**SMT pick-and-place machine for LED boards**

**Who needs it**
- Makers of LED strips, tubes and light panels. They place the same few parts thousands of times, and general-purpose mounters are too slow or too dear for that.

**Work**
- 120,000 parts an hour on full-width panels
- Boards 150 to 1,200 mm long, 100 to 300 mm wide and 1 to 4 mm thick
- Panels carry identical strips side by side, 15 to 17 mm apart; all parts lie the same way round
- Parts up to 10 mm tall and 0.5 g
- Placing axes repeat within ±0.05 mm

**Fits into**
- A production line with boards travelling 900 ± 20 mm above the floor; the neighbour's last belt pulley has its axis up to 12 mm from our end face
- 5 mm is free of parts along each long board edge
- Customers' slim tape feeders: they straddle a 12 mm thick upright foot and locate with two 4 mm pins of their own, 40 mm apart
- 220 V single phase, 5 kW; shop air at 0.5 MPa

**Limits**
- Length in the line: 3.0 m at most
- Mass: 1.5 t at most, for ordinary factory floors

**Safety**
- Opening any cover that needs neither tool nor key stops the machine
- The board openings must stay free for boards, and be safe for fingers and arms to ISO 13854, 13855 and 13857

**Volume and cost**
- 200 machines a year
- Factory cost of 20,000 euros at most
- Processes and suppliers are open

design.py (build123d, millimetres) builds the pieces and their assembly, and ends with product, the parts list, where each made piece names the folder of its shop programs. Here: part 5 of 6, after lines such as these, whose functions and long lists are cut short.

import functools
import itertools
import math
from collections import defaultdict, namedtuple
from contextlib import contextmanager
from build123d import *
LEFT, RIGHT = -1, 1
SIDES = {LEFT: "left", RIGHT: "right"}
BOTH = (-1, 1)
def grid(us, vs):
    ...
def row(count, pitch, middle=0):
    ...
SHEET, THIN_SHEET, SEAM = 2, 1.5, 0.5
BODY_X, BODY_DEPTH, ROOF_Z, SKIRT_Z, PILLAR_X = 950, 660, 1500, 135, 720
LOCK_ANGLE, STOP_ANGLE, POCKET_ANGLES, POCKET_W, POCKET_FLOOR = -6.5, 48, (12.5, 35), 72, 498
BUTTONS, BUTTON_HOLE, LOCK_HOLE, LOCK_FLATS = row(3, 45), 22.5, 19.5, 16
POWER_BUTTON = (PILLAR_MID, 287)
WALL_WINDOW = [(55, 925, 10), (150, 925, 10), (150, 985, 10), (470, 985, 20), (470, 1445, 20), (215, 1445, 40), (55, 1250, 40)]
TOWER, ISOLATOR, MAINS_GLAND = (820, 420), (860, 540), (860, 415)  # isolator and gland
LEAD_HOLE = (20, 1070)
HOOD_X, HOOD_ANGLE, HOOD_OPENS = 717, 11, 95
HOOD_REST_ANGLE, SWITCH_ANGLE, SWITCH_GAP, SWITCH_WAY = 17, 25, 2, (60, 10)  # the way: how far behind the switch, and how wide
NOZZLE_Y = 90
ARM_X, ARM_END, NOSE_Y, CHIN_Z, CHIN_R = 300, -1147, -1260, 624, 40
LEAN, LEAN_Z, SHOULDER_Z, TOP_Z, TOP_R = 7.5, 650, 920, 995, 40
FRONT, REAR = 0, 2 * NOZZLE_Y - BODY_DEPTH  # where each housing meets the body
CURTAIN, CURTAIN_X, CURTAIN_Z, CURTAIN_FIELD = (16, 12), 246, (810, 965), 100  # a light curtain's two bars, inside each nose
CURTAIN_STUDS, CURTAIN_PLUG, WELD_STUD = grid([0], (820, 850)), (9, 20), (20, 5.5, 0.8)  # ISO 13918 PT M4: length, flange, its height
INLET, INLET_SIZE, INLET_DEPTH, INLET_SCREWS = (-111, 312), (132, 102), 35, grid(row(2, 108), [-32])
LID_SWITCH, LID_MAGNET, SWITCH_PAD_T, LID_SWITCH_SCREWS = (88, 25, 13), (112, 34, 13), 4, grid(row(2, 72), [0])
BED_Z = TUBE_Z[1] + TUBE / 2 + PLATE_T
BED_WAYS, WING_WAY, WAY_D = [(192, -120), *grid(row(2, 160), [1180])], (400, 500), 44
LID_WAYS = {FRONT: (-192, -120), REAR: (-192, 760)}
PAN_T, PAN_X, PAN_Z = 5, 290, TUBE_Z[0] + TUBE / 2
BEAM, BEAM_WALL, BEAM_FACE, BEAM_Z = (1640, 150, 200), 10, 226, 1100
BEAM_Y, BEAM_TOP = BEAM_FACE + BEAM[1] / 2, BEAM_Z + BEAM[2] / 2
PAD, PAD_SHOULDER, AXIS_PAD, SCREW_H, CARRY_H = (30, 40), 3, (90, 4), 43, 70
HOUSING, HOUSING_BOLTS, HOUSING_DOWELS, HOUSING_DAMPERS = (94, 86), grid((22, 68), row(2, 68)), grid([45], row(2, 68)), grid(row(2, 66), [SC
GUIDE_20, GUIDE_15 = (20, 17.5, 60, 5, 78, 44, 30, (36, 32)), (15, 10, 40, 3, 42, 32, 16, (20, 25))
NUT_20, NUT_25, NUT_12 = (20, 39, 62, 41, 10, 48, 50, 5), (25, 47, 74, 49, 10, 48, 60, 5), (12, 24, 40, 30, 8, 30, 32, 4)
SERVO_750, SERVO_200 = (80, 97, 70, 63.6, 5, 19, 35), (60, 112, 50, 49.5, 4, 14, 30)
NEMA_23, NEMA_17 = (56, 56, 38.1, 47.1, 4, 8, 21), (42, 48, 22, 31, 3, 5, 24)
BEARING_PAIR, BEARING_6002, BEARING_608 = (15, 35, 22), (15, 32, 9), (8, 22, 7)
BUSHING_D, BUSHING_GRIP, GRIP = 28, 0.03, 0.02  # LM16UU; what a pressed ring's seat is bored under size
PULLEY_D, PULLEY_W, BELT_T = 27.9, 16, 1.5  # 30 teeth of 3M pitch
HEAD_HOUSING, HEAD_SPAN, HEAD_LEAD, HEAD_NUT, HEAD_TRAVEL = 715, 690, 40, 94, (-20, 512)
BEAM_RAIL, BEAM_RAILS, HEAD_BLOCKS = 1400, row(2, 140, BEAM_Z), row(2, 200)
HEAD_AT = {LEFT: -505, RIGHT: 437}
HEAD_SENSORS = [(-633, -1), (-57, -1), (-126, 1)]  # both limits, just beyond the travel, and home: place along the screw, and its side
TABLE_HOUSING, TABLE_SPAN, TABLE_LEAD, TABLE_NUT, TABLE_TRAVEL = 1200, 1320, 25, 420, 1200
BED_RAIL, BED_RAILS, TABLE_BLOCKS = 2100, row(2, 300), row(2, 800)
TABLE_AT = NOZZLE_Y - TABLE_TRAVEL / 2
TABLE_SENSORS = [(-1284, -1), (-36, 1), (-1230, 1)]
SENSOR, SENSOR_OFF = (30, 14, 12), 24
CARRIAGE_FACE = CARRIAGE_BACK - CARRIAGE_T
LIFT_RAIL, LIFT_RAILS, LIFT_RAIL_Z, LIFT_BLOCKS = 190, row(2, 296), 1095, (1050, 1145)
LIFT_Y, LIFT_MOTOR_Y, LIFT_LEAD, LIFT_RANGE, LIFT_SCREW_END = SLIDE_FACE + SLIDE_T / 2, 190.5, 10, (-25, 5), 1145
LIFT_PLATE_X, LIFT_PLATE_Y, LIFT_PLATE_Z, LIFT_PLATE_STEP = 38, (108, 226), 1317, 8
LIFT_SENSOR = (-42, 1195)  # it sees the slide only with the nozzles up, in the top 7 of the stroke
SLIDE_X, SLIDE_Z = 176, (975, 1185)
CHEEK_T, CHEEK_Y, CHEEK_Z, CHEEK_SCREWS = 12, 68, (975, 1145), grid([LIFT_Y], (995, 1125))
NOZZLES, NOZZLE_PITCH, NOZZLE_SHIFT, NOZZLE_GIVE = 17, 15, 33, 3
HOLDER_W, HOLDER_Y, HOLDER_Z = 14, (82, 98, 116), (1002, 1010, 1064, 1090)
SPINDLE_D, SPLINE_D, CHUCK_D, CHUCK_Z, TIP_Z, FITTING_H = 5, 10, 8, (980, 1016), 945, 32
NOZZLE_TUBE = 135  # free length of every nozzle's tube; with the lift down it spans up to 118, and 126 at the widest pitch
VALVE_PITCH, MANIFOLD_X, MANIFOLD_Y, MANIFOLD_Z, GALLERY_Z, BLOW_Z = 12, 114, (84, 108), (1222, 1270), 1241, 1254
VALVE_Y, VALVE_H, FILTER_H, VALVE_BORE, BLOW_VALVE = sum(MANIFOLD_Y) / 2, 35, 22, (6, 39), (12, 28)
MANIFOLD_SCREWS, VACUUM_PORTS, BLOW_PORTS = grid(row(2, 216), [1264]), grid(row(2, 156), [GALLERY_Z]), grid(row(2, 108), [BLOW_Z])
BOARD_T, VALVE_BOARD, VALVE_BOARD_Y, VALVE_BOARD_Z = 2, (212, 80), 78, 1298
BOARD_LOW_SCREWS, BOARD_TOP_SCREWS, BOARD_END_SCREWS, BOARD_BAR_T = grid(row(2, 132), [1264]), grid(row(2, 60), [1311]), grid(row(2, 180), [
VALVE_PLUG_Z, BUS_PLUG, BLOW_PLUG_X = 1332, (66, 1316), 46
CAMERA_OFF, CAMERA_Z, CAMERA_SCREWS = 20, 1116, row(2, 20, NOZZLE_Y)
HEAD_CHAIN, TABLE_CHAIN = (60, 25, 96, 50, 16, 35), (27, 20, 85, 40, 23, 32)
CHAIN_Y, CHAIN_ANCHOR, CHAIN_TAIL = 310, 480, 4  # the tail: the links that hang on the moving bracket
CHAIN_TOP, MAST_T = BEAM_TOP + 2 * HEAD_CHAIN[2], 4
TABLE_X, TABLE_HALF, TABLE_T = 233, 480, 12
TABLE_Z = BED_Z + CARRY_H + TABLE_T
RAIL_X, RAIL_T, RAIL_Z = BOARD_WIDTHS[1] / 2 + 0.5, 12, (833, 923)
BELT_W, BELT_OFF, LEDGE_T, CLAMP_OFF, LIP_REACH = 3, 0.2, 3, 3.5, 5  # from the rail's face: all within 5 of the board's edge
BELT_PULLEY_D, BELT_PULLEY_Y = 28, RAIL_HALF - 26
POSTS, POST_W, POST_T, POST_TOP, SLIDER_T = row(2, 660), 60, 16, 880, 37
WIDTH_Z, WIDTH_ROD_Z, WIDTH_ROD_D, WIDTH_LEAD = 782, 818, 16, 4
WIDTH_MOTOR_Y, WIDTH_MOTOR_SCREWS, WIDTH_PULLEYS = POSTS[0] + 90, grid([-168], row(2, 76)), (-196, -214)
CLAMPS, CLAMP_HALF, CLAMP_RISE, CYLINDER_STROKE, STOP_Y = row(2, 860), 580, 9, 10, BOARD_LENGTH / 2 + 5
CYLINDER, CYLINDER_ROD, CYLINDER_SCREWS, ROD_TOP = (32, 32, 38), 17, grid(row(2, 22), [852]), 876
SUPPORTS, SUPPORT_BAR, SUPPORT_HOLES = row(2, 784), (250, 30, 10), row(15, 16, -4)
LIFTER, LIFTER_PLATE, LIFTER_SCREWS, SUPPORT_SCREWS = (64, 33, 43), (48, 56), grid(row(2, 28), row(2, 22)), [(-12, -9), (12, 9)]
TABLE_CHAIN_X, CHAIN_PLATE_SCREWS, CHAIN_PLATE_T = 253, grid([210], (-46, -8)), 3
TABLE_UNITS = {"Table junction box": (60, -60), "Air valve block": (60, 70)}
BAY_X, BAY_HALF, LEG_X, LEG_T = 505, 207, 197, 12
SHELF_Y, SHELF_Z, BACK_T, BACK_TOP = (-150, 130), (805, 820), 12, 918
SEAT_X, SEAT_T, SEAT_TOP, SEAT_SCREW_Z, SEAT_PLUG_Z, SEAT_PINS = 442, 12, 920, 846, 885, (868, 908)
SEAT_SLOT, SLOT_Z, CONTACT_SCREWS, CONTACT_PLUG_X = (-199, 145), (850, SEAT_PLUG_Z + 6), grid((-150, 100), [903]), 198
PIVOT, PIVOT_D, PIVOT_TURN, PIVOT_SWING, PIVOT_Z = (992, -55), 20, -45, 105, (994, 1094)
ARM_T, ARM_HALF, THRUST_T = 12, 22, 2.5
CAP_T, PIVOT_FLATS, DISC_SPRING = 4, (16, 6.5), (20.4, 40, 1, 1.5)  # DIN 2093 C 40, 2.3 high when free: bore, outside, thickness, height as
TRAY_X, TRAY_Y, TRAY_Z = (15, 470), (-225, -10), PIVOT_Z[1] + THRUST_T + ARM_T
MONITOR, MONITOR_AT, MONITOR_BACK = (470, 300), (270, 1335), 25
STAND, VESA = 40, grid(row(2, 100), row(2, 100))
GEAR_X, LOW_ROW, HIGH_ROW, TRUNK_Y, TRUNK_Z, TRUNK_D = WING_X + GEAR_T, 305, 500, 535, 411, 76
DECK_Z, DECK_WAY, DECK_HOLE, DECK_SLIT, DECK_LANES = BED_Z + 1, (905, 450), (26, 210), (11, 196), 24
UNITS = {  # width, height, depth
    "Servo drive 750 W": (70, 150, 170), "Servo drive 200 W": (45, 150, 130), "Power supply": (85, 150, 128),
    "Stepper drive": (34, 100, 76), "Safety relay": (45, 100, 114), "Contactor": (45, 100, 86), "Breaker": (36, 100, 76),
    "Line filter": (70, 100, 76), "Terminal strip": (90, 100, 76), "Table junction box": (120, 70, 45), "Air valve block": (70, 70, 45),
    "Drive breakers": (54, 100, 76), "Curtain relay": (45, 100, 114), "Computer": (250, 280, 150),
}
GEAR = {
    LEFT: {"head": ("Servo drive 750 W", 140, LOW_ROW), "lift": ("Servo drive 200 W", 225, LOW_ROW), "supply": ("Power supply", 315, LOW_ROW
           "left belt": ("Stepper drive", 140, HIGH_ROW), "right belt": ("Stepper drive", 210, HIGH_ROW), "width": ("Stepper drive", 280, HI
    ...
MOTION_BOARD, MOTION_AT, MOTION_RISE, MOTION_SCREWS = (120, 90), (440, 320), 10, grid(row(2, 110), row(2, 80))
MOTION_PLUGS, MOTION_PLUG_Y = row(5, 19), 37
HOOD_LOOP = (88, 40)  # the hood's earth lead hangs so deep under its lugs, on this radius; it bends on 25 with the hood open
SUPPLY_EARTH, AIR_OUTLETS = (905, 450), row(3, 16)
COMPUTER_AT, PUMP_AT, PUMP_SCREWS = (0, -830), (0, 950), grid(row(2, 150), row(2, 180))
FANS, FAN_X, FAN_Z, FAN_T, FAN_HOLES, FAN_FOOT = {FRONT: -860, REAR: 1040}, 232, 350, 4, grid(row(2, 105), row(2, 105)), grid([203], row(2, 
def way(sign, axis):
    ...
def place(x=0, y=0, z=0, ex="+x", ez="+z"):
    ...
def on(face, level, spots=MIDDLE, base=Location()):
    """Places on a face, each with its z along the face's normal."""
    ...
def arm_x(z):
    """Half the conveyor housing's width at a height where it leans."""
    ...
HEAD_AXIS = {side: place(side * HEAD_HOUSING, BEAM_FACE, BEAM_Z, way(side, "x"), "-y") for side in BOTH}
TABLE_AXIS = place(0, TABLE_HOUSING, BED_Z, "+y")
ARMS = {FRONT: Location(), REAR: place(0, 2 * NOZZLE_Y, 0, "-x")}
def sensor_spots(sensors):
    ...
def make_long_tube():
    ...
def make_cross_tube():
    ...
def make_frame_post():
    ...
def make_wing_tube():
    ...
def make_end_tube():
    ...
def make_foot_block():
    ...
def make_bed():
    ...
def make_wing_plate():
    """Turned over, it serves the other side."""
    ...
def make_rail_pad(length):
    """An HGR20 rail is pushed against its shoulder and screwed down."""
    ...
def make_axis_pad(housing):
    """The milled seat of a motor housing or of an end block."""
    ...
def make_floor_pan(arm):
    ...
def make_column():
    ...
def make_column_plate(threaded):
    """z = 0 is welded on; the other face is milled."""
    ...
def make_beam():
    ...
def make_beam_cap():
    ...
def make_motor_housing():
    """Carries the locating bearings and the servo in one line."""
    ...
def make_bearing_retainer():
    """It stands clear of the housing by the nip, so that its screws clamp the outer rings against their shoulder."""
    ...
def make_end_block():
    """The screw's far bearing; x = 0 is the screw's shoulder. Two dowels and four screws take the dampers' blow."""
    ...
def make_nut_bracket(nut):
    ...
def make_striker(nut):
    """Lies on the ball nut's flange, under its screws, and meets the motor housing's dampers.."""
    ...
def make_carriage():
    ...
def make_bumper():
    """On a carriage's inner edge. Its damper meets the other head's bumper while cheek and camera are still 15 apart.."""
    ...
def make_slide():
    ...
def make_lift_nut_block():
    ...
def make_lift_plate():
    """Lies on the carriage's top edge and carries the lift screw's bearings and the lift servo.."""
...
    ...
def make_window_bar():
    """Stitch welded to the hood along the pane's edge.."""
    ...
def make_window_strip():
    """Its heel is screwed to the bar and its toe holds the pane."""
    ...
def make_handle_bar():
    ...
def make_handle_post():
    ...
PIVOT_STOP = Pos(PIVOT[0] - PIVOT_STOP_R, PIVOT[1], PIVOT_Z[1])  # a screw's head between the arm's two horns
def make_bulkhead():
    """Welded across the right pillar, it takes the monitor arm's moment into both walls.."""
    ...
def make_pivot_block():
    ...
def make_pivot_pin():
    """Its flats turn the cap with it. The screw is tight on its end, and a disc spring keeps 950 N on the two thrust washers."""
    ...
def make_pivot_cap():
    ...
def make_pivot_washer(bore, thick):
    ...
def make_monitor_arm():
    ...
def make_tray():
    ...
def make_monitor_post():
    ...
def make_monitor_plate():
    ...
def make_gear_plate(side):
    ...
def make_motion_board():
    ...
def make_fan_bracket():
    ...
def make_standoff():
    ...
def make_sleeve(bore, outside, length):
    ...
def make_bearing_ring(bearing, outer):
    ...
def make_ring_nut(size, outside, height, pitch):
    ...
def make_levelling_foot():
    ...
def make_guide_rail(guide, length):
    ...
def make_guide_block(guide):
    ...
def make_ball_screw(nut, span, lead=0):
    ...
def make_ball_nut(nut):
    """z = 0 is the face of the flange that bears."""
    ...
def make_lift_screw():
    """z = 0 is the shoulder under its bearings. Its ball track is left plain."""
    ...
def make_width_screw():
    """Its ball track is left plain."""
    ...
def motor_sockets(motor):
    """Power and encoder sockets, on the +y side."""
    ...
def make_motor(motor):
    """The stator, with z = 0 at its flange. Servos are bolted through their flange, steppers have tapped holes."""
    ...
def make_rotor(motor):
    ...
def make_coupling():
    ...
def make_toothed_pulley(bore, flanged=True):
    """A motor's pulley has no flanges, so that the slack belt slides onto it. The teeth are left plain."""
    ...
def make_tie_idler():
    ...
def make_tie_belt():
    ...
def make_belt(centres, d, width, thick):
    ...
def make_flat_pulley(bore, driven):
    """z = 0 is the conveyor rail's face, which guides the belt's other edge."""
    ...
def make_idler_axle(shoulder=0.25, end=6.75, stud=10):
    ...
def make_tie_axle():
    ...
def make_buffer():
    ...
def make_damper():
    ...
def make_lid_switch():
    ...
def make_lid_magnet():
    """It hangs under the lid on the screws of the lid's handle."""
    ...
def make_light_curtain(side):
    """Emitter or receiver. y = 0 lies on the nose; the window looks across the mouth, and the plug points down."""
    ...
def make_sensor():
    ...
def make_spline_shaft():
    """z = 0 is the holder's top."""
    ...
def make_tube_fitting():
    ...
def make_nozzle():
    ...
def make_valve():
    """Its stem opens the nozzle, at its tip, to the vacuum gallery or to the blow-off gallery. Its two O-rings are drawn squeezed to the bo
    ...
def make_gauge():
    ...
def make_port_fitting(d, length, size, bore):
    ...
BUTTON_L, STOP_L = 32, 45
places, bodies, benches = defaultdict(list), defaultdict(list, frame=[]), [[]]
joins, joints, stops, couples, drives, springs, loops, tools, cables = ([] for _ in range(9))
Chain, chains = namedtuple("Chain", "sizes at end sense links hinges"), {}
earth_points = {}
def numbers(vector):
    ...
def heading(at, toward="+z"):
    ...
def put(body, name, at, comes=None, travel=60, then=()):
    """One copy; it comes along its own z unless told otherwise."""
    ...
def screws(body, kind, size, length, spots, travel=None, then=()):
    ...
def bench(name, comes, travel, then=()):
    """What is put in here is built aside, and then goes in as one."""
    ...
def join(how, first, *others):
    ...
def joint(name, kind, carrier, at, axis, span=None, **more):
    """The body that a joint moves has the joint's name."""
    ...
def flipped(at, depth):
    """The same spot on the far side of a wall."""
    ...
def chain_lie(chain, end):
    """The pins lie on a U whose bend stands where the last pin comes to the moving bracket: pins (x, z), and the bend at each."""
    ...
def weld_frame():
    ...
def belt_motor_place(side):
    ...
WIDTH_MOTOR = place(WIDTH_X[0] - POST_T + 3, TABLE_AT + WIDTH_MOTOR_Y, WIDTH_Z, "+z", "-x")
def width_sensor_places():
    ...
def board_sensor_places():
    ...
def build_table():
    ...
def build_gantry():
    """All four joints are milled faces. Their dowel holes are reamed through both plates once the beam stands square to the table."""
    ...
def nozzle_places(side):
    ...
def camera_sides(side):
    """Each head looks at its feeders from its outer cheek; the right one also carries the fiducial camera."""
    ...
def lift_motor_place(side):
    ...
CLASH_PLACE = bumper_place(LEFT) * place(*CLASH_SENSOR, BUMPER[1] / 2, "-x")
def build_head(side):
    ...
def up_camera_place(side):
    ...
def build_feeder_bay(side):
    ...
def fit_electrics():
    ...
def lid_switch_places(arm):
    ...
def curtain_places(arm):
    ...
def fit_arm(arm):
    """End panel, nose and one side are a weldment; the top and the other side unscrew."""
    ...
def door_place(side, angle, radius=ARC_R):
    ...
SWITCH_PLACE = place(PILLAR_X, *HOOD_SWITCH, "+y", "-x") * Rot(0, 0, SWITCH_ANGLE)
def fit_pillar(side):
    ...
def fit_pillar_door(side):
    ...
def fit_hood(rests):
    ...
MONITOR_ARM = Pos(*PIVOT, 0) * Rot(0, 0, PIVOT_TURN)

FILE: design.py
def fit_monitor():
    name, (x, z) = "monitor arm", MONITOR_AT
    put("frame", "Thrust washer", Pos(*PIVOT, PIVOT_Z[1]))
    stop, = screws("frame", "Cap", 8, 12, [PIVOT_STOP])
    screen = MONITOR_ARM * Pos(x, MONITOR_BACK, z)
    with bench(name, "+z", 130):
        arm = put(name, "Monitor arm", MONITOR_ARM)
        join("weld", arm, put(name, "Pivot pin", MONITOR_ARM * Pos(0, 0, TRAY_Z), "-z"), put(name, "Tray", MONITOR_ARM))
        post = join("weld", put(name, "Monitor post", MONITOR_ARM * Pos(x, MONITOR_BACK + 3 + STAND / 2, 0)), arm)
        join("weld", post, put(name, "Monitor plate", screen, heading(screen, "-y")))
    washer = put("frame", "Thrust washer", Pos(*PIVOT, PIVOT_Z[0] - THRUST_T), "-z")
    under = lambda depth: flipped(MONITOR_ARM * Pos(0, 0, PIVOT_Z[0]), THRUST_T + depth)
    cap = put(name, "Pivot cap", under(0))
    put(name, "Disc spring", under(CAP_T))
    put(name, "Wide washer M8", under(CAP_T + DISC_SPRING[3]))
    screws(name, "Cap", 8, 16, [under(CAP_T + DISC_SPRING[3] + 2)])
    put(name, "Monitor", screen, heading(screen, "-y"))
    screws(name, "Cap", 4, 10, on("+y", 3, VESA, screen))
    for thing, spot in (("Keyboard", (205, -145)), ("Mouse", (430, -140))):
        join("rests", put(name, thing, MONITOR_ARM * Pos(*spot, TRAY_Z + SHEET), travel=20), "Tray-1")
    joint(name, "hinge", "frame", Pos(*PIVOT, PIVOT_Z[1]), "+z", (0, PIVOT_SWING), holds_by=[cap, washer])
    stops.extend({"joint": name, "at": angle, "between": [arm, stop]} for angle in (0, PIVOT_SWING))


def build_machine():
    weld_frame()
    build_table()
    build_gantry()
    for side in BOTH:
        build_feeder_bay(side)
    for side in BOTH:
        build_head(side)
    fit_electrics()
    rests = [fit_pillar(side) for side in BOTH]
    for side in BOTH:
        fit_pillar_door(side)
    fit_hood(rests)
    for arm in ARMS:
        fit_arm(arm)
    fit_monitor()
    lay_cables()


# =====================================================================================================================
# Cables and hoses
POWER, SIGNAL, MAINS, EARTH, AIR, TUBING = "#d9701e rubber", "#6f7378 rubber", "black rubber", "#7fb23a rubber", "#2f6fc0 plastic", "#26262a plastic"
CABLE_BEND, UNDER_BEAM = 3.2, 945  # bend radius in diameters; the level at which cables cross the pillars
lanes_taken = itertools.count()
deck_lanes = {side: row(DECK_LANES, DECK_SLIT[1] / DECK_LANES - 0.2, DECK_WAY[1]) for side in BOTH}


def cable(d, finish, *path):
    """path: corners (x, y, z) or (x, y, z, radius); the name of a body applies to the corners after it."""
    body, corners = "frame", []
    for item in path:
        if isinstance(item, str):
            body = item
        elif not corners or (Vector(*tuple(item)[:3]) - corners[-1][1]).length > 0.01:
            corners.append((body, Vector(*tuple(item)[:3]), (*item, CABLE_BEND * d)[3]))
    runs = [(b[1] - a[1]).normalized() for a, b in zip(corners, corners[1:])]
    through = []
    for (body, here, r), before, after in zip(corners, runs[:1] + runs, runs + runs[-1:]):
        reach = r * math.tan(math.radians(before.get_angle(after)) / 2)
        marks = [(here - before * reach, before), (here + after * reach, after)]
        if reach > 0.1:
            between = (marks[0][0] + marks[1][0]) / 2
            bulge = r - math.sqrt(r ** 2 - (between - marks[0][0]).length ** 2)
            marks.insert(1, (between + (here - between).normalized() * bulge, (before + after).normalized()))
        for point, run in marks:
            if not through or math.dist(through[-1][1], tuple(point)) > 0.2:
                through.append([body, numbers(point), numbers(run)])
    cables.append({"d": d, "finish": finish, "through": through})


def chain_cable(d, finish, body, before, after):
    """From its last corner before the fixed bracket, through the middle of every link, and on from the moving bracket."""
    chain = chains[body]
    lane, half = (chain.at.inverse() * Pos(*before[-1])).position.Y, chain.sizes[1] / 2
    cable(d, finish, *before, (chain.at * Pos(0, lane, half)).position)
    inside = [[name, numbers((at * Pos(chain.sizes[3] / 2, lane, 0)).position), heading(at, "+x")] for name, at in chain.links.items()]
    cable(d, finish, body, (chain.at * Pos(chain.end, lane, half + 2 * chain.sizes[2])).position, *after)
    rest = cables.pop()["through"]
    cables[-1]["through"] += inside + rest


def next_lane():
    """A place in the harness: out from the gear plate, the cross run's y, and height."""
    n = next(lanes_taken)
    return GEAR_X + 42 + 6 * (n % 5), TRUNK_Y + 8 * (n % 7 - 3), TRUNK_Z + 6 * (n % 3 - 1)


def terminal(side, unit, lane, along=0):
    """From a unit's terminal, or a numbered plug of the motion board, into the harness between the two rows."""
    x, level = side * lane[0], lane[2]
    if isinstance(unit, int):
        y, z = MOTION_AT[0] + side * MOTION_PLUGS[unit % 5], MOTION_AT[1] + MOTION_PLUG_Y * (1 if unit < 5 else -1)
        return [(side * (GEAR_X + MOTION_RISE + BOARD_T), y, z), (x, y, z), (x, y, level)]
    name, y, z = GEAR[side][unit]
    return [(x, y + along, z + math.copysign(UNITS[name][1] / 2, TRUNK_Z - z)), (x, y + along, level)]


def link(d, finish, side, first, second, along=(0, 0)):
    lane = next_lane()
    cable(d, finish, *terminal(side, first, lane, along[0]), *reversed(terminal(side, second, lane, along[1])))


def leave(side, unit, along=0):
    """From a terminal to the corner where the harness turns in under the bed."""
    lane = next_lane()
    return [*terminal(side, unit, lane, along), (side * lane[0], *lane[1:])]


def through_deck(side, level, z):
    """Up the pillar, in the next free place of the deck's slit."""
    y = deck_lanes[side].pop(0)
    return [(side * DECK_WAY[0], y, level), (side * DECK_WAY[0], y, z)]


def rise(side, unit, z, along=0):
    path = terminal(side, unit, next_lane(), along)
    return [*path, *through_deck(side, path[-1][2], z)]


def under_bed(side, unit, x, along=0):
    path = leave(side, unit, along)
    return [*path, (x, *path[-1][1:])]


def cross(d, finish, left, right, along=(0, 0)):
    lane = next_lane()
    cable(d, finish, *terminal(LEFT, left, lane, along[0]), (-lane[0], *lane[1:]), lane, *reversed(terminal(RIGHT, right, lane, along[1])))


def computer_port(k, y, level):
    """From one of the computer's sockets to the cross run."""
    x, back, z = 20 * k - 100, COMPUTER_AT[1] + UNITS["Computer"][1] / 2, PAN_Z + 120
    return [(x, back, z), (x, back + 100, z), (x, back + 300, level), (x, y, level)]


def from_computer(k, side, z):
    x, y, level = next_lane()
    return [*computer_port(k, y, level), (side * x, y, level), *through_deck(side, level, z)]


def wire_cabinets():
    x, back, over = ISOLATOR[0], BODY_DEPTH - 60, HIGH_ROW + 50
    cable(12, MAINS, (x, BODY_DEPTH + 22, MAINS_GLAND[1]), (x, back - 60, MAINS_GLAND[1]), (x, back - 60, ISOLATOR[1]), (x, back, ISOLATOR[1]))
    top = lambda unit, out, along=0: [(GEAR_X + out, GEAR[RIGHT][unit][1] + along, z) for z in (over, over + 30 + out / 2)]
    cable(9, MAINS, (x - 10, back + 10, ISOLATOR[1]), (GEAR_X + 60, back + 10, ISOLATOR[1]), (GEAR_X + 60, back + 10, over + 60), *reversed(top("breaker", 60)))
    link(9, MAINS, RIGHT, "breaker", "filter")
    cable(9, MAINS, *top("filter", 30), *reversed(top("terminals", 30, 25)))
    cable(9, MAINS, *top("terminals", 45, -20), *reversed(top("contactor", 45)))
    link(9, MAINS, RIGHT, "contactor", "branches", (12, -22))
    cross(9, MAINS, "branches", "contactor", (-22, 0))
    for side in BOTH:
        for k, unit in enumerate(unit for unit, (name, *_) in GEAR[side].items() if name.startswith("Servo")):
            link(7, MAINS, side, "branches", unit, (14 * k - 8, -14))
    cross(7, MAINS, "supply", "terminals", (25, 35))
    link(7, MAINS, LEFT, "supply", "terminals", (-20, -30))
    cross(7, MAINS, "terminals", "terminals", (35, 25))
    link(4, SIGNAL, RIGHT, "terminals", "relay", (-35, -6))
    link(4, SIGNAL, RIGHT, "relay", "contactor", (6, -16))
    cross(4, SIGNAL, "terminals", "relay", (25, 0))
    for side in BOTH:
        for plug, d in ((5, 5), (8, 6), (9, 4)):
            link(d, SIGNAL, side, "terminals", plug, (-40 if side == RIGHT else side * MOTION_PLUGS[plug % 5] // 2 - 20, 0))
        for plug, unit in enumerate(unit for unit, (name, *_) in GEAR[side].items() if "drive" in name):
            link(5, SIGNAL, side, plug, unit, (0, 8))
            link(4, MAINS, side, "relay" if side == RIGHT else "terminals", unit, (0, 14 if unit in ("head", "lift", "table") else -8))
        path = leave(side, 7)
        cable(5, SIGNAL, *path, *reversed(computer_port(5 + side, *path[-1][1:])))
    path = leave(RIGHT, "terminals", 15)
    cable(7, MAINS, *path, *reversed(computer_port(10, *path[-1][1:])))
    floor, path = PAN_Z + PAN_T, under_bed(RIGHT, "terminals", PUMP_AT[0], 5)
    cable(7, MAINS, *path, (PUMP_AT[0], PUMP_AT[1] - 100, floor + 172), (PUMP_AT[0], PUMP_AT[1] + 20, floor + 172))
    for y in FANS.values():
        path, z = under_bed(RIGHT, "terminals", FAN_X - 60, -5), FAN_Z + 100
        cable(3, MAINS, *path, (FAN_X - 60, y, z), (FAN_X + 12, y, z), (FAN_X + 12, y, FAN_Z + 60))


def wire_earth():
    """The other covers are bonded by a serrated washer under one of their screws; those washers are left out."""
    def lug(point, reach):
        """The mouth of the point's next free lug, and the corner before it."""
        mouth = earth_points[point].pop()
        return [mouth.position, (mouth * Pos(0, 0, reach)).position]

    core_out = (MAINS_GLAND[0], BODY_DEPTH - 14, MAINS_GLAND[1])
    cable(4, EARTH, core_out, (core_out[0], BODY_DEPTH - 75, core_out[2]), *reversed(lug("supply", 48)))
    start, clear = lug("supply", 110)
    cable(4, EARTH, start, clear, *reversed(terminal(RIGHT, "terminals", next_lane(), 32)))
    for side in BOTH:
        lane, (end, _) = next_lane(), lug(("gear", side), 0)
        x, y, z = side * lane[0], end.Y, end.Z
        cable(4, EARTH, *terminal(side, "terminals", lane, 40), (x, y, lane[2]), (x, y, z), end)
        cable(4, EARTH, *lug(("pillar", side), 30), *reversed(lug(("gear", side), 110)))
        cable(4, EARTH, SIDES[side] + " hatch", *lug(("hatch", side), 55), "frame", *reversed(lug(("pillar", side), 55)))
    for arm, side in ((FRONT, LEFT), (REAR, RIGHT)):
        pan, _ = lug(("pan", arm), 0)
        path = under_bed(side, "terminals", pan.X, 40)
        cable(4, EARTH, *path, (pan.X, pan.Y, path[-1][2]), pan)
        for point in ("end", "panel"):
            (start, clear), (pan, _) = lug((point, arm), 40), lug(("pan", arm), 0)
            cable(4, EARTH, start, clear, (pan.X, pan.Y, clear.Z), pan)
    drop, radius = HOOD_LOOP
    (start, front), (end, rear) = lug("hood", drop), lug("roof", drop)
    cable(4, EARTH, "hood", start, "frame", (*front, radius), (*rear, radius), end)
    (start, low), x, y = lug("roof", 42), PILLAR_X + 60, WALL_WINDOW[4][0] - 15
    cable(4, EARTH, start, low, (low.X, y, low.Z), (x, y, low.Z), (x, y, UNDER_BEAM - 15), *reversed(rise(RIGHT, "terminals", UNDER_BEAM - 15, 40)))

def wire_pillar(side):
    def down_from(d, unit, *start):
        cable(d, SIGNAL, *start, (*tuple(start[-1])[:2], UNDER_BEAM - 15), *reversed(rise(side, unit, UNDER_BEAM - 15)))

    for k, at in enumerate(on("+z", THIN_SHEET, grid([0], BUTTONS), door_place(side, POCKET_ANGLE, POCKET_FLOOR))):
        down_from(3, "terminals", *((at * Pos(0, 0, -z)).position for z in (BUTTON_L, BUTTON_L + 25)))
    down_from(5, "relay" if side == RIGHT else "terminals", *((door_place(side, STOP_ANGLE) * Pos(0, 0, -z)).position for z in (STOP_L, STOP_L + 25)))
    flange = HEAD_AXIS[side] * place(HOUSING[0], 0, SCREW_H, way(-side, "z"), "-x")
    for socket, (d, finish), along in zip(motor_sockets(SERVO_750), ((7, POWER), (6, SIGNAL)), (24, -28)):
        x, y, z = (flange * Pos(*socket)).position
        cable(d, finish, *rise(side, "head", UNDER_BEAM + 15, along), (x, y, UNDER_BEAM + 15), (x, y, z))
    for k, (u, v) in enumerate(sensor_spots(HEAD_SENSORS)):
        run, out, lift = math.copysign(49, v), BEAM[0] / 2 - HEAD_HOUSING + 20 + 5 * k, 4 + 4 * (k == 0)
        path = [(HEAD_AXIS[side] * Pos(*p)).position for p in ((u + SENSOR[0] / 2, v, 4), (u + 30, v, 4), (u + 30, run, lift), (out, run, lift), (out, run, -190))]
        cable(3, SIGNAL, *path, *reversed(rise(side, "terminals", path[-1].Z, 10 * k - 15)))
    x, y = side * WING_WAY[0], WING_WAY[1]
    path = under_bed(side, "terminals", x + side * 60, 30)
    plug, end = SHELF_Y[1] + 18, side * (BAY_X + CONTACT_PLUG_X)
    cable(7, MAINS, *path, (x, y + 8, path[-1][2]), (x, y + 8, SEAT_PLUG_Z), (x, plug + 48, SEAT_PLUG_Z), (end, plug + 48, SEAT_PLUG_Z), (end, plug, SEAT_PLUG_Z))
    camera, level = (up_camera_place(side) * Pos(CAMERA_OFF, 0, 27)).position, BED_Z + 35
    cable(5, SIGNAL, *computer_port(5 + 2 * side, y - 8, TRUNK_Z), (x, y - 8, TRUNK_Z), (x, y - 8, level), (camera.X, 220, level), (camera.X, camera.Y, level), camera)
    if side == RIGHT:
        way_out = ((SENSOR[0] / 2, 0, 4), (24, 0, 4), (42, 0, 13), (SWITCH_WAY[0], 0, 13), (SWITCH_WAY[0], 0, -40))
        down_from(3, "relay", *((SWITCH_PLACE * Pos(*p)).position for p in way_out))
        cable(6, SIGNAL, *rise(side, "terminals", ROOF_Z - 60, 20), (*TOWER, ROOF_Z - 60), (*TOWER, ROOF_Z - 12))
        (x, z), lane = POWER_BUTTON, next_lane()
        cable(3, SIGNAL, (x, BUTTON_L, z), (x, 70, z), (x, 70, lane[2]), (lane[0], 200, lane[2]), *reversed(terminal(side, "terminals", lane, -28)))
        y, z = LEAD_HOLE
        on_arm = [(MONITOR_ARM * Pos(*p)).position for p in ((50, 75, TRAY_Z + 6), (50, 14, TRAY_Z + 6), (200, 14, TRAY_Z + 6), (200, 14, MONITOR_AT[1] - 105))]
        cable(6, MAINS, *from_computer(0, side, UNDER_BEAM), (BODY_X - 50, y, UNDER_BEAM), (BODY_X - 50, y, z), (on_arm[0].X, y, z), "monitor arm", (*tuple(on_arm[0])[:2], z), *on_arm)


def wire_lids():
    """Each lid's switch is plugged to a lead that is clipped under the top and down the left side, and goes through the bed to the safety relay."""
    for arm, (way_x, way_y) in LID_WAYS.items():
        for k, at in enumerate(lid_switch_places(arm)):
            x, y, z = (at * Pos(0, 0, LID_SWITCH[2] / 2)).position
            run, down, low = -215 - 8 * k, way_y + 8 * k, BED_Z + 25
            path = under_bed(RIGHT, "relay", way_x, 8 * k - 12)
            cable(5, SIGNAL, (x - LID_SWITCH[0] / 2, y, z), (run, y, z), (run, down, z), (8 - arm_x(SHOULDER_Z + 35), down, SHOULDER_Z + 35), (8 - arm_x(low), down, low),
                  (way_x, down, low), (way_x, down, path[-1][2]), *reversed(path))


def wire_curtains():
    """Each bar's lead is clipped to the nose below the rails' reach and along the bed, and goes through it beside the lids' leads."""
    across, flat, crest = RAIL_Z[0] - 65, BED_Z + 3, BED_Z + 22
    for arm, (way_x, way_y) in LID_WAYS.items():
        for at in curtain_places(arm):
            x, y, z = (at * Pos(0, CURTAIN[1] / 2, CURTAIN_Z[0] - CURTAIN_PLUG[1])).position
            side, end = math.copysign(1, x), math.copysign(1, y)
            run, down = way_x + 4 * side, way_y + 10 * end
            path = under_bed(LEFT, "curtains", run, 10 * end + 4 * side)
            cable(5, SIGNAL, (x, y, z), (x, y, across), (run, y, across), (run, y, flat), (run, down + 90 * end, flat), (run, down + 40 * end, crest),
                  (run, down, crest), (run, down, path[-1][2]), *reversed(path))
    link(6, MAINS, LEFT, "terminals", "curtains")
    link(4, SIGNAL, LEFT, "curtains", "width", (10, -12))
    cross(6, SIGNAL, "curtains", "table", (-10, 20))
    cross(4, SIGNAL, "curtains", "terminals", (18, -12))


def air_outlet(k, level):
    """From one of the regulator's outlets up to the level at which hoses run under the bed."""
    x, y, z = INLET[0] + AIR_OUTLETS[k], ARM_END + SHEET + INLET_DEPTH + 62, INLET[1]
    return [(x, y, z), (x, y + 40, z), (x, y + 40, level)]


def wire_head(side):
    head, lift, middle = SIDES[side] + " head", SIDES[side] + " lift", HEAD_AT[side]
    low, high = BEAM_TOP + HEAD_CHAIN[1] / 2, CHAIN_TOP + HEAD_CHAIN[1] / 2
    spot = lambda inward, y, z: (middle - side * inward, y, z)

    def carried(d, finish, start, lane, inward, *rest):
        """Behind the chain, round into its fixed end, through it, and out past the mast."""
        y, behind, turn = CHAIN_Y + lane, CHAIN_Y + 110 - lane, side * (CHAIN_ANCHOR - 90 + lane)
        chain_cable(d, finish, head, [*start, (start[-1][0], behind, low), (turn, behind, low), (turn, y, low)], [spot(inward, y, high), *rest])

    x, y, level = next_lane()
    port, outlet = VACUUM_PORTS[1][0], (PUMP_AT[0] + side * 30, PUMP_AT[1] - 145, PAN_Z + PAN_T + 110)
    supply = [outlet, (outlet[0], outlet[1] - 60, outlet[2]), (outlet[0], y + 90, level), (outlet[0], y, level), (side * x, y, level)]
    supply += [(side * DECK_WAY[0], DECK_WAY[1] + DECK_SLIT[1] / 2 - 8, z) for z in (level, low)]
    carried(10, AIR, supply, -21.5, port, spot(port, CHAIN_Y - 21.5, GALLERY_Z), spot(port, MANIFOLD_Y[1] + 22, GALLERY_Z))
    x, y, level = next_lane()
    port, supply, valve_end = BLOW_PORTS[1][0], air_outlet(side > 0, level), MANIFOLD_Y[1] + BLOW_VALVE[1]
    supply += [(supply[-1][0], y, level), (side * x, y, level), *through_deck(side, level, low)]
    carried(6, AIR, supply, -13, port, spot(port, CHAIN_Y - 13, BLOW_Z), spot(port, valve_end, BLOW_Z))
    x, y, over = middle + BLOW_PLUG_X, valve_end - 12, BLOW_Z + 30
    across = [spot(port, y, over - 12), spot(port - 16, y + 12, over), (x, y + 12, over)] if side == RIGHT else [spot(port, y, over)]
    cable(2.5, MAINS, head, spot(port, y, BLOW_Z + BLOW_VALVE[0] / 2), *across, (x, across[-1][1], BUS_PLUG[1]), (x, VALVE_BOARD_Y, BUS_PLUG[1]))
    if side == LEFT:
        x, y, z = (CLASH_PLACE * Pos(SENSOR[0] / 2 - 4, 0, 8)).position
        carried(4, SIGNAL, rise(side, "terminals", low, 22), 5, x - middle, (x, CHAIN_Y + 5, 1280), (x, y, 1280), (x, y, z))
    carried(6, SIGNAL, rise(side, 6, low), -6.5, 92, spot(92, 220, high), spot(BUS_PLUG[0], 220, BUS_PLUG[1]), spot(BUS_PLUG[0], VALVE_BOARD_Y, BUS_PLUG[1]))
    for end in camera_sides(side):
        x, outer = middle + end * (SLIDE_X + CHEEK_T + CAMERA_OFF), end == side
        lane, inward, z = (-0.5, 104, 1270) if outer else (5, side * (middle - x), 1280)
        carried(5, SIGNAL, from_computer(5 + side * (3 if outer else 4), side, low), lane, inward, spot(inward, CHAIN_Y + lane, z), (x, CHAIN_Y + lane, z),
                (x, NOZZLE_Y - 25, z), lift, (x, NOZZLE_Y, CAMERA_Z + 70), (x, NOZZLE_Y, CAMERA_Z + 27))
    for socket, (d, finish), (lane, inward), along in zip(motor_sockets(SERVO_200), ((7, POWER), (6, SIGNAL)), ((19, 135), (11.5, 120)), (16, -4)):
        end = (lift_motor_place(side) * Pos(*socket)).position
        carried(d, finish, rise(side, "lift", low, along), lane, inward, spot(inward, end.Y, high), spot(inward, end.Y, end.Z), end)
    x, y = middle + LIFT_SENSOR[0], CARRIAGE_FACE - 4
    cable(3, SIGNAL, head, (x, y, LIFT_SENSOR[1] + SENSOR[0] / 2), (x, y, BUS_PLUG[1]), (x, VALVE_BOARD_Y, BUS_PLUG[1]))
    fitting, inlet = HOLDER_Z[3] + FITTING_H, MANIFOLD_Z[0] - FILTER_H
    bend = (inlet - fitting) / 4  # a nozzle's tube bows forward in four quarter bends, which open as the lift goes down
    reach = NOZZLE_TUBE / 2 - (math.pi - 2) * bend
    for k, (nozzle, valve) in enumerate(zip(nozzle_places(side), row(NOZZLES, VALVE_PITCH))):
        x, foot = middle + valve, (middle + nozzle, NOZZLE_Y)
        cable(2.5, MAINS, head, (x, VALVE_Y, MANIFOLD_Z[1] + VALVE_H), (x, VALVE_Y, VALVE_PLUG_Z), (x, VALVE_BOARD_Y, VALVE_PLUG_Z))
        crest = middle + (nozzle + valve) / 2, (NOZZLE_Y + VALVE_Y) / 2 - math.sqrt(reach ** 2 - (nozzle - valve) ** 2 / 4)
        cable(4, TUBING, f"{SIDES[side]} nozzle {k + 1}", (*foot, fitting), lift, (*foot, fitting + bend, bend), (*crest, fitting + bend, bend),
              head, (*crest, inlet - bend, bend), (x, VALVE_Y, inlet - bend, bend), (x, VALVE_Y, inlet))


def wire_table():
    (chain_x, chain_y), _, (way_x, way_y) = BED_WAYS
    flange = TABLE_AXIS * place(HOUSING[0], 0, SCREW_H, "-z", "-x")
    for socket, (d, finish), shift, along in zip(motor_sockets(SERVO_750), ((7, POWER), (6, SIGNAL)), (0, 12), (24, -28)):
        end, path = (flange * Pos(*socket)).position, under_bed(RIGHT, "table", way_x + shift, along)
        cable(d, finish, *path, (way_x + shift, way_y + 5, path[-1][2]), (way_x + shift, way_y + 5, end.Z), (way_x + shift, end.Y, end.Z), end)
    for k, (u, v) in enumerate(sensor_spots(TABLE_SENSORS)):
        x, y, z = -math.copysign(way_x + 4 * k - 6, v), TABLE_HOUSING + u, BED_Z + 12
        path = under_bed(RIGHT, "terminals", x, 8 * k - 24)
        cable(3, SIGNAL, *path, (x, way_y - 12, path[-1][2]), (x, way_y - 12, z), (x, y + 26, z), (-v, y + 26, BED_Z + 4), (-v, y + SENSOR[0] / 2, BED_Z + 4))

    low = BED_Z + TABLE_CHAIN[1] / 2
    high = low + 2 * TABLE_CHAIN[2]
    (box_x, box_y), (valve_x, valve_y) = ((x, TABLE_AT + y) for x, y in TABLE_UNITS.values())
    half, port_z, flat = UNITS["Table junction box"][1] / 2, TABLE_Z + 18, TABLE_Z + 8

    def carried(d, finish, start, shift, *rest):
        x, level = TABLE_CHAIN_X + shift, start[-1][2]
        rising = [(chain_x + 1.5 * shift, chain_y, level), (chain_x + 1.5 * shift, chain_y, BED_Z + 40), (x, chain_y + 90, low)]
        chain_cable(d, finish, "table", [*start, *rising], [(x, rest[0][1], high), (x, *rest[0][1:]), *rest])

    carried(10, MAINS, under_bed(LEFT, "terminals", chain_x + 7), 4, (box_x + 48, box_y - 90, port_z + 12), (box_x + 48, box_y - half, port_z + 12))
    supply, gap = air_outlet(2, 440), (box_y + valve_y) / 2
    carried(6, AIR, [*supply, (chain_x - 9, *supply[-1][1:])], -6,
            (150, box_y - 30, port_z + 12), (150, gap, port_z + 12), (valve_x + 25, gap, port_z + 12), (valve_x + 25, valve_y - half, port_z + 12))
    for unit in ("left belt", "right belt", "width"):
        link(5, POWER, LEFT, unit, "terminals", (0, -38))
    cable(4, SIGNAL, "table", (box_x, box_y + half, port_z + 12), (valve_x, valve_y - half, port_z + 12))
    socket = (WIDTH_MOTOR * Pos(*motor_sockets(NEMA_23)[0])).position
    cable(5, POWER, "table", socket, (socket.X, box_y - 70, socket.Z), (box_x - 50, box_y - 70, socket.Z), (box_x - 50, box_y - half, socket.Z))

    def to_box(x, end):
        return [(x, box_y + end * (half + 45), flat), (x, box_y + end * (half + 15), port_z), (x, box_y + end * half, port_z)]

    for side, carrier in ((LEFT, "table"), (RIGHT, "width")):
        socket, x = (belt_motor_place(side) * Pos(*motor_sockets(NEMA_17)[0])).position, box_x + 20 * side
        cable(5, POWER, carrier, socket, (socket.X, socket.Y, flat), "table", (x, TABLE_AT - TABLE_HALF - 20, flat), *to_box(x, -1))

    # What lies beyond the table's ends is clipped under the left rail, and comes down only over the plate: nothing hangs in the way of the motor housing
    ports, edge, under = iter(row(7, 9, valve_x)), TABLE_HALF - 12, RAIL_Z[0] - 4

    def to_valves(lane, y):
        port = next(ports)
        behind = valve_y + half + 30 + (port - valve_x + 30) / 2
        return [(lane, y, flat), (lane, behind, flat), (port, behind, port_z), (port, valve_y + half, port_z)]

    for side, carrier, y, lane in ((LEFT, "table", CLAMPS[0], -44), (RIGHT, "width", CLAMPS[0], -38), (LEFT, "table", CLAMPS[1], -44), (RIGHT, "width", CLAMPS[1], -38)):
        x, y = side * (RAIL_X - CYLINDER_ROD), TABLE_AT + y
        cable(4, AIR, carrier, (x, y, RAIL_Z[0] - 8), (x, y, flat + 2), "table", *to_valves(lane, y))
    x, y, down = CYLINDER_ROD - RAIL_X, TABLE_AT + STOP_Y, TABLE_AT + edge - 10
    cable(4, AIR, "table", (x, y, RAIL_Z[0] - 8), (x, y, RAIL_Z[0] - 24), (x, down, RAIL_Z[0] - 24), (x, down, flat), *to_valves(-50, down))
    for y in SUPPORTS:
        cable(4, AIR, "table", *to_valves(math.copysign(14, y) - 6, TABLE_AT + y - math.copysign(LIFTER[1] / 2, y)))
    for k, at in enumerate(board_sensor_places()):
        x, y, z = (at * Pos(SENSOR[0] / 2, 0, 4)).position
        end = math.copysign(1, y - box_y)
        clip, down = -RAIL_X - 2 - 3.5 * k, TABLE_AT + end * edge
        lane, socket = (box_x - 8, box_x - 8) if end < 0 else (-52 - 4 * k, box_x - 60 + 6 * k)
        cable(3, SIGNAL, "table", (x, y, z), (x, y, under), (clip, y, under), (clip, down, under), (clip, down, flat), (lane, down, flat),
              (lane, box_y + end * 160, flat), *to_box(socket, end))
    for k, at in enumerate(width_sensor_places()):
        x, y, z = (at * Pos(SENSOR[0] / 2, 0, 4)).position
        lane = box_x + (34, -36)[k]
        cable(3, SIGNAL, "table", (x, y, z), (lane, y, z), *to_box(lane, -1))


def lay_cables():
    wire_cabinets()
    wire_table()
    wire_earth()
    wire_lids()
    for side in BOTH:
        wire_pillar(side)
        wire_head(side)
    wire_curtains()


WHITE, BLACK, FRAME_GREY, COVER_GREY, CHUTE_GREY = "#d6d7d3 paint", "#232226 paint", "#303034 paint", "#45444b paint", "#4a4744 paint"
BLACK_ANODISED, SMOKED = "black anodised", "dark grey clear plastic"


def made(folder, material, finish):
    return {"folder": folder, "material": material, "finish": finish}


def bought(what, material, finish, grams, shape):
    return {"bought": what, "material": material, "finish": finish, "grams": grams, **({"threads": shape.threads} if shape.threads else {})}


def nozzle_flow():
    """Suction, 0.7 bar under the room's pressure, from a nozzle's tip through chuck and spindle to its tube; all 34 are alike."""
    x = HEAD_AT[LEFT] + nozzle_places(LEFT)[0]
    return {"of": "air", "bar": 0.7, "in": [x, NOZZLE_Y, TIP_Z + 1], "out": [x, NOZZLE_Y, HOLDER_Z[3] + FITTING_H - 1], "bore": 1}


def work_show():
    pick, put_down = ({side: side * (x + NOZZLE_SHIFT) - HEAD_AT[side] for side in BOTH} for x in (SEAT_X, 0))
    touch = TIP_Z - RAIL_Z[1] - 1
    show = [{"move": {"width": -10, "board stop": CYLINDER_STROKE}, "seconds": 0.5}, {"move": {"left belt": 1080, "right belt": 1080}, "seconds": 0.6},
            {"move": {"left clamp": CLAMP_RISE - 1, "right clamp": CLAMP_RISE - 1, "support": CYLINDER_STROKE - 1,
                      "left head": pick[LEFT], "right head": pick[RIGHT], "table": 40}, "seconds": 0.3}]
    for k, side in enumerate((LEFT, RIGHT, LEFT, RIGHT)):
        show += [{"move": {"left lift": -touch, "right lift": -touch}, "seconds": 0.15},
                 {"move": {"left lift": 0, "right lift": 0}, "seconds": 0.15},
                 {"move": {SIDES[side] + " head": put_down[side], SIDES[-side] + " head": pick[-side], "table": 200 * (k + 1)}, "seconds": 0.5}]
    return show + [{"move": {"left lift": -touch, "right lift": -touch}, "seconds": 0.15}, {"move": {"left lift": 0, "right lift": 0}, "seconds": 0.15},
                   {"move": {"right head": pick[RIGHT], "table": TABLE_TRAVEL, "left clamp": 0, "right clamp": 0, "support": 0, "board stop": 0}, "seconds": 0.7},
                   {"move": {"hood": HOOD_OPENS}, "seconds": 1}]


def with_chains(show):
    pose, rolled = defaultdict(float), []
    for act in show:
        start, goal = pose.copy(), act["move"]
        rolling = [body for body in chains if goal.get(body, start[body]) != start[body]]
        cuts = max([math.ceil(abs(goal[body] - start[body]) / (1.4 * chains[body].sizes[3])) for body in rolling], default=1)
        for k in range(1, cuts + 1):
            move = {name: round(start[name] + (value - start[name]) * k / cuts, 2) for name, value in goal.items()}
            for body in rolling:
                sizes, _, end, sense, _, hinges = chains[body]
                drawn, last, now = (chain_lie(sizes, end + sense * value)[1] for value in (0, pose[body], move[body]))
                in_loop = sorted(range(len(hinges)), key=lambda n: min(last[n], now[n]))[-3:]
                move |= {name: round(now[n] - drawn[n], 3) + 0.0 for n, name in enumerate(hinges) if name and n not in in_loop}
            pose.update(move)
            rolled.append({"move": move, "seconds": round(act["seconds"] / cuts, 3), **({"steady": True} if cuts > 1 else {})})
    return rolled


if __name__ == "__main__":
    build_machine()
    assembly = Compound(children=[
        *[at * make_long_tube() for at in places["Long tube"]],  # Long tube
        *[at * make_cross_tube() for at in places["Cross tube"]],  # Cross tube
        *[at * make_frame_post() for at in places["Frame post"]],  # Frame post
        *[at * make_wing_tube() for at in places["Wing tube"]],  # Wing tube
        *[at * make_end_tube() for at in places["End tube"]],  # End tube
        *[at * make_foot_block() for at in places["Foot block"]],  # Foot block
        *[at * make_bed() for at in places["Bed"]],  # Bed
        *[at * make_wing_plate() for at in places["Wing plate"]],  # Wing plate
        *[at * make_rail_pad(BED_RAIL) for at in places["Bed pad"]],  # Bed pad
        *[at * make_rail_pad(BEAM_RAIL) for at in places["Beam pad"]],  # Beam pad
        *[at * make_floor_pan(FRONT) for at in places["Front pan"]],  # Front pan
        *[at * make_floor_pan(REAR) for at in places["Rear pan"]],  # Rear pan
        *[at * make_column() for at in places["Column"]],  # Column
        *[at * make_column_plate(False) for at in places["Column plate"]],  # Column plate
        *[at * make_column_plate(True) for at in places["Beam foot"]],  # Beam foot
        *[at * make_beam() for at in places["Beam"]],  # Beam
        *[at * make_beam_cap() for at in places["Beam cap"]],  # Beam cap
        *[at * make_column_plate(True) for at in places["Column pad"]],  # Column pad
        *[at * make_axis_pad(True) for at in places["Housing pad"]],  # Housing pad
        *[at * make_axis_pad(False) for at in places["Block pad"]],  # Block pad
        *[at * make_motor_housing() for at in places["Motor housing"]],  # Motor housing
        *[at * make_bearing_retainer() for at in places["Bearing retainer"]],  # Bearing retainer
        *[at * make_end_block() for at in places["End block"]],  # End block
        *[at * make_nut_bracket(NUT_20) for at in places["Head nut bracket"]],  # Head nut bracket
        *[at * make_nut_bracket(NUT_25) for at in places["Table nut bracket"]],  # Table nut bracket
        *[at * make_striker(NUT_20) for at in places["Head striker"]],  # Head striker
        *[at * make_striker(NUT_25) for at in places["Table striker"]],  # Table striker
        *[at * make_carriage() for at in places["Carriage"]],  # Carriage
        *[at * make_bumper() for at in places["Bumper"]],  # Bumper
        *[at * make_slide() for at in places["Slide"]],  # Slide
        *[at * make_lift_nut_block() for at in places["Lift nut block"]],  # Lift nut block
        *[at * make_lift_plate() for at in places["Lift plate"]],  # Lift plate
        *[at * make_lift_retainer() for at in places["Lift retainer"]],  # Lift retainer
        *[at * make_cheek() for at in places["Cheek"]],  # Cheek
        *[at * make_holder_rod() for at in places["Holder rod"]],  # Holder rod
        *[at * make_nozzle_guard() for at in places["Nozzle guard"]],  # Nozzle guard
        *[at * make_nozzle_holder() for at in places["Nozzle holder"]],  # Nozzle holder
        *[at * make_nozzle_chuck() for at in places["Nozzle chuck"]],  # Nozzle chuck
        *[at * make_nozzle_spring() for at in places["Nozzle spring"]],  # Nozzle spring
        *[at * make_manifold() for at in places["Manifold"]],  # Manifold
        *[at * make_valve_board() for at in places["Valve board"]],  # Valve board
        *[at * make_board_bar() for at in places["Board bar"]],  # Board bar
        *[at * make_head_cover() for at in places["Head cover"]],  # Head cover
        *[at * make_chain_mast() for at in places["Chain mast"]],  # Chain mast
        *[at * make_table() for at in places["Table"]],  # Table
        *[at * make_chain_plate() for at in places["Chain plate"]],  # Chain plate
        *[at * make_rail_post() for at in places["Rail post"]],  # Rail post
        *[at * make_rail_slider() for at in places["Rail slider"]],  # Rail slider
        *[at * make_width_rod() for at in places["Width rod"]],  # Width rod
        *[at * make_width_motor_bracket() for at in places["Width motor bracket"]],  # Width motor bracket
        *[at * make_tie_bracket() for at in places["Tie bracket"]],  # Tie bracket
        *[at * make_support_bar() for at in places["Support bar"]],  # Support bar
        *[at * make_support_blade() for at in places["Support blade"]],  # Support blade
        *[at * make_conveyor_rail(LEFT) for at in places["Left conveyor rail"]],  # Left conveyor rail
        *[at * make_conveyor_rail(RIGHT) for at in places["Right conveyor rail"]],  # Right conveyor rail
        *[at * make_belt_ledge() for at in places["Belt ledge"]],  # Belt ledge
        *[at * make_rail_lip() for at in places["Rail lip"]],  # Rail lip
        *[at * make_clamp_bar() for at in places["Clamp bar"]],  # Clamp bar
        *[at * make_stop_pin() for at in places["Stop pin"]],  # Stop pin
        *[at * make_shelf_leg() for at in places["Shelf leg"]],  # Shelf leg
        *[at * make_feeder_shelf() for at in places["Feeder shelf"]],  # Feeder shelf
        *[at * make_feeder_back() for at in places["Feeder back"]],  # Feeder back
        *[at * make_feeder_seat() for at in places["Feeder seat"]],  # Feeder seat
        *[at * make_waste_box() for at in places["Waste box"]],  # Waste box
        *[at * make_waste_chute() for at in places["Waste chute"]],  # Waste chute
        *[at * make_tape_guide() for at in places["Tape guide"]],  # Tape guide
        *[at * make_waste_trough() for at in places["Waste trough"]],  # Waste trough
        *[at * make_arm_side(LEFT, FRONT) for at in places["Front left side"]],  # Front left side
        *[at * make_arm_side(RIGHT, FRONT) for at in places["Front right side"]],  # Front right side
        *[at * make_arm_side(LEFT, REAR) for at in places["Rear left side"]],  # Rear left side
        *[at * make_arm_side(RIGHT, REAR) for at in places["Rear right side"]],  # Rear right side
        *[at * make_arm_end(FRONT) for at in places["Front end panel"]],  # Front end panel
        *[at * make_arm_end(REAR) for at in places["Rear end panel"]],  # Rear end panel
        *[at * make_inlet_pocket() for at in places["Inlet pocket"]],  # Inlet pocket
        *[at * make_nose() for at in places["Nose"]],  # Nose
        *[at * make_arm_top(FRONT) for at in places["Front top"]],  # Front top
        *[at * make_arm_top(REAR) for at in places["Rear top"]],  # Rear top
        *[at * make_top_bar() for at in places["Top bar"]],  # Top bar
        *[at * make_lid_ledge() for at in places["Lid ledge"]],  # Lid ledge
        *[at * make_skirt_guide() for at in places["Skirt guide"]],  # Skirt guide
        *[at * make_lid() for at in places["Lid"]],  # Lid
        *[at * make_switch_pad() for at in places["Switch pad"]],  # Switch pad
        *[at * make_lower_panel() for at in places["Lower panel"]],  # Lower panel
        *[at * make_pillar_side(LEFT) for at in places["Left pillar side"]],  # Left pillar side
        *[at * make_pillar_side(RIGHT) for at in places["Right pillar side"]],  # Right pillar side
        *[at * make_pillar_skirt(LEFT) for at in places["Left pillar skirt"]],  # Left pillar skirt
        *[at * make_pillar_skirt(RIGHT) for at in places["Right pillar skirt"]],  # Right pillar skirt
        *[at * make_pillar_back(LEFT) for at in places["Left pillar back"]],  # Left pillar back
        *[at * make_pillar_back(RIGHT) for at in places["Right pillar back"]],  # Right pillar back
        *[at * make_back_panel(LEFT) for at in places["Left back panel"]],  # Left back panel
        *[at * make_back_panel(RIGHT) for at in places["Right back panel"]],  # Right back panel
        *[at * make_outer_back_panel() for at in places["Outer back panel"]],  # Outer back panel
        *[at * make_back_ledge() for at in places["Back ledge"]],  # Back ledge
        *[at * make_gear_plate(LEFT) for at in places["Left gear plate"]],  # Left gear plate
        *[at * make_gear_plate(RIGHT) for at in places["Right gear plate"]],  # Right gear plate
        *[at * make_pillar_wall() for at in places["Pillar wall"]],  # Pillar wall
        *[at * make_pillar_floor() for at in places["Pillar floor"]],  # Pillar floor
        *[at * make_pillar_deck() for at in places["Pillar deck"]],  # Pillar deck
        *[at * make_wall_plate() for at in places["Wall plate"]],  # Wall plate
        *[at * make_bulkhead() for at in places["Bulkhead"]],  # Bulkhead
        *[at * make_pillar_door() for at in places["Pillar door"]],  # Pillar door
        *[at * make_door_ledge() for at in places["Door ledge"]],  # Door ledge
        *[at * make_button_pocket() for at in places["Button pocket"]],  # Button pocket

        *[at * make_button_plate() for at in places["Button plate"]],  # Button plate
        *[at * make_keeper() for at in places["Keeper"]],  # Keeper
        *[at * make_hatch() for at in places["Hatch"]],  # Hatch
        *[at * make_roof() for at in places["Roof"]],  # Roof
        *[at * make_hood() for at in places["Hood"]],  # Hood
        *[at * make_hood_rib() for at in places["Hood rib"]],  # Hood rib
        *[at * make_window() for at in places["Window"]],  # Window
        *[at * make_window_bar() for at in places["Window bar"]],  # Window bar
        *[at * make_window_strip() for at in places["Window strip"]],  # Window strip
        *[at * make_handle_bar() for at in places["Handle bar"]],  # Handle bar
        *[at * make_handle_post() for at in places["Handle post"]],  # Handle post
        *[at * make_pivot_block() for at in places["Pivot block"]],  # Pivot block
        *[at * make_pivot_pin() for at in places["Pivot pin"]],  # Pivot pin
        *[at * make_pivot_washer(PIVOT_D + 0.3, THRUST_T) for at in places["Thrust washer"]],  # Thrust washer
        *[at * make_pivot_cap() for at in places["Pivot cap"]],  # Pivot cap
        *[at * make_monitor_arm() for at in places["Monitor arm"]],  # Monitor arm
        *[at * make_tray() for at in places["Tray"]],  # Tray
        *[at * make_monitor_post() for at in places["Monitor post"]],  # Monitor post
        *[at * make_monitor_plate() for at in places["Monitor plate"]],  # Monitor plate
        *[at * make_motion_board() for at in places["Motion board"]],  # Motion board
        *[at * make_fan_bracket() for at in places["Fan bracket"]],  # Fan bracket
        *[at * make_levelling_foot() for at in places["Levelling foot"]],  # Levelling foot
        *[at * make_guide_rail(GUIDE_20, BED_RAIL) for at in places["Bed rail"]],  # Bed rail
        *[at * make_guide_block(GUIDE_20) for at in places["Bed block"]],  # Bed block
        *[at * make_guide_rail(GUIDE_20, BEAM_RAIL) for at in places["Beam rail"]],  # Beam rail
        *[at * make_guide_block(GUIDE_20) for at in places["Beam block"]],  # Beam block
        *[at * make_guide_rail(GUIDE_15, LIFT_RAIL) for at in places["Lift rail"]],  # Lift rail
        *[at * make_guide_block(GUIDE_15) for at in places["Lift block"]],  # Lift block
        *[at * make_ball_screw(NUT_25, TABLE_SPAN) for at in places["Table screw"]],  # Table screw
        *[at * make_ball_nut(NUT_25) for at in places["Table nut"]],  # Table nut
        *[at * make_ball_screw(NUT_20, HEAD_SPAN, HEAD_LEAD) for at in places["Head screw"]],  # Head screw
        *[at * make_ball_nut(NUT_20) for at in places["Head nut"]],  # Head nut
        *[at * make_lift_screw() for at in places["Lift screw"]],  # Lift screw
        *[at * make_ball_nut(NUT_12) for at in places["Lift nut"]],  # Lift nut
        *[at * make_width_screw() for at in places["Width screw"]],  # Width screw
        *[at * make_ball_nut(NUT_12) for at in places["Width nut"]],  # Width nut
        *[at * make_bearing_ring(BEARING_PAIR, True) for at in places["Bearing pair outer ring"]],  # Bearing pair outer ring
        *[at * make_bearing_ring(BEARING_PAIR, False) for at in places["Bearing pair inner ring"]],  # Bearing pair inner ring
        *[at * make_ring_nut(15, 25, 8, 1) for at in places["Bearing nut M15"]],  # Bearing nut M15
        *[at * make_ring_nut(8, 12.4, 6, 1) for at in places["Bearing nut M8"]],  # Bearing nut M8
        *[at * make_coupling() for at in places["Coupling"]],  # Coupling
        *[at * make_motor(SERVO_750) for at in places["Axis servo"]],  # Axis servo
        *[at * make_rotor(SERVO_750) for at in places["Axis servo rotor"]],  # Axis servo rotor
        *[at * make_motor(SERVO_200) for at in places["Lift servo"]],  # Lift servo
        *[at * make_rotor(SERVO_200) for at in places["Lift servo rotor"]],  # Lift servo rotor
        *[at * make_motor(NEMA_23) for at in places["Width stepper"]],  # Width stepper
        *[at * make_rotor(NEMA_23) for at in places["Width stepper rotor"]],  # Width stepper rotor
        *[at * make_motor(NEMA_17) for at in places["Belt stepper"]],  # Belt stepper
        *[at * make_rotor(NEMA_17) for at in places["Belt stepper rotor"]],  # Belt stepper rotor
        *[at * make_toothed_pulley(8) for at in places["Toothed pulley 8"]],  # Toothed pulley 8
        *[at * make_toothed_pulley(8, False) for at in places["Plain pulley 8"]],  # Plain pulley 8
        *[at * make_toothed_pulley(14, False) for at in places["Plain pulley 14"]],  # Plain pulley 14
        *[at * make_tie_axle() for at in places["Tie axle"]],  # Tie axle
        *[at * make_tie_idler() for at in places["Tie idler"]],  # Tie idler
        *[at * make_belt(LIFT_MOTOR_Y - LIFT_Y, PULLEY_D, 10, BELT_T) for at in places["Lift belt"]],  # Lift belt
        *[at * make_belt(WIDTH_MOTOR_Y - POSTS[0], PULLEY_D, 10, BELT_T) for at in places["Width belt"]],  # Width belt
        *[at * make_tie_belt() for at in places["Tie belt"]],  # Tie belt
        *[at * make_belt(2 * BELT_PULLEY_Y, BELT_PULLEY_D, BELT_W, 1) for at in places["Conveyor belt"]],  # Conveyor belt
        *[at * make_flat_pulley(5, True) for at in places["Belt pulley"]],  # Belt pulley
        *[at * make_idler_axle() for at in places["Idler axle"]],  # Idler axle
        *[at * make_flat_pulley(10.1, False) for at in places["Idler wheel"]],  # Idler wheel
        *[at * make_sleeve(WIDTH_ROD_D + 0.04, BUSHING_D, SLIDER_T) for at in places["Ball bushing"]],  # Ball bushing
        *[at * make_buffer() for at in places["Buffer"]],  # Buffer
        *[at * make_damper() for at in places["Damper"]],  # Damper
        *[at * make_sensor() for at in places["Clash sensor"]],  # Clash sensor
        *[at * make_lid_switch() for at in places["Lid switch"]],  # Lid switch
        *[at * make_lid_magnet() for at in places["Lid magnet"]],  # Lid magnet
        *[at * make_light_curtain(LEFT) for at in places["Light curtain emitter"]],  # Light curtain emitter
        *[at * make_light_curtain(RIGHT) for at in places["Light curtain receiver"]],  # Light curtain receiver
        *[at * make_standoff() for at in places["Standoff"]],  # Standoff
        *[at * make_sensor() for at in places["Proximity sensor"]],  # Proximity sensor
        *[at * make_sensor() for at in places["Board sensor"]],  # Board sensor
        *[at * make_sensor() for at in places["Hood switch"]],  # Hood switch
        *[at * make_sleeve(SPINDLE_D + 0.04, SPLINE_D, HOLDER_Z[3] - HOLDER_Z[2]) for at in places["Spline nut"]],  # Spline nut
        *[at * make_spline_shaft() for at in places["Spline shaft"]],  # Spline shaft
        *[at * make_tube_fitting() for at in places["Tube fitting"]],  # Tube fitting
        *[at * make_nozzle() for at in places["Nozzle"]],  # Nozzle
        *[at * make_valve() for at in places["Vacuum valve"]],  # Vacuum valve
        *[at * make_port_fitting(*BLOW_VALVE, 5, 2.5) for at in places["Blow-off valve"]],  # Blow-off valve
        *[at * make_gauge() for at in places["Vacuum gauge"]],  # Vacuum gauge
        *[at * make_port_fitting(10, FILTER_H, 5, 2.5) for at in places["Vacuum filter"]],  # Vacuum filter
        *[at * make_port_fitting(17, 22, 10, 7) for at in places["Hose fitting"]],  # Hose fitting
        *[at * make_sleeve(4.3, 8, CARRIAGE_FACE - MANIFOLD_Y[1]) for at in places["Manifold spacer"]],  # Manifold spacer
        *[at * make_sleeve(3.2, 6, MANIFOLD_Y[0] - VALVE_BOARD_Y) for at in places["Short spacer"]],  # Short spacer
        *[at * make_sleeve(3.2, 6, LIFT_PLATE_Y[0] - BOARD_BAR_T - VALVE_BOARD_Y) for at in places["Long spacer"]],  # Long spacer
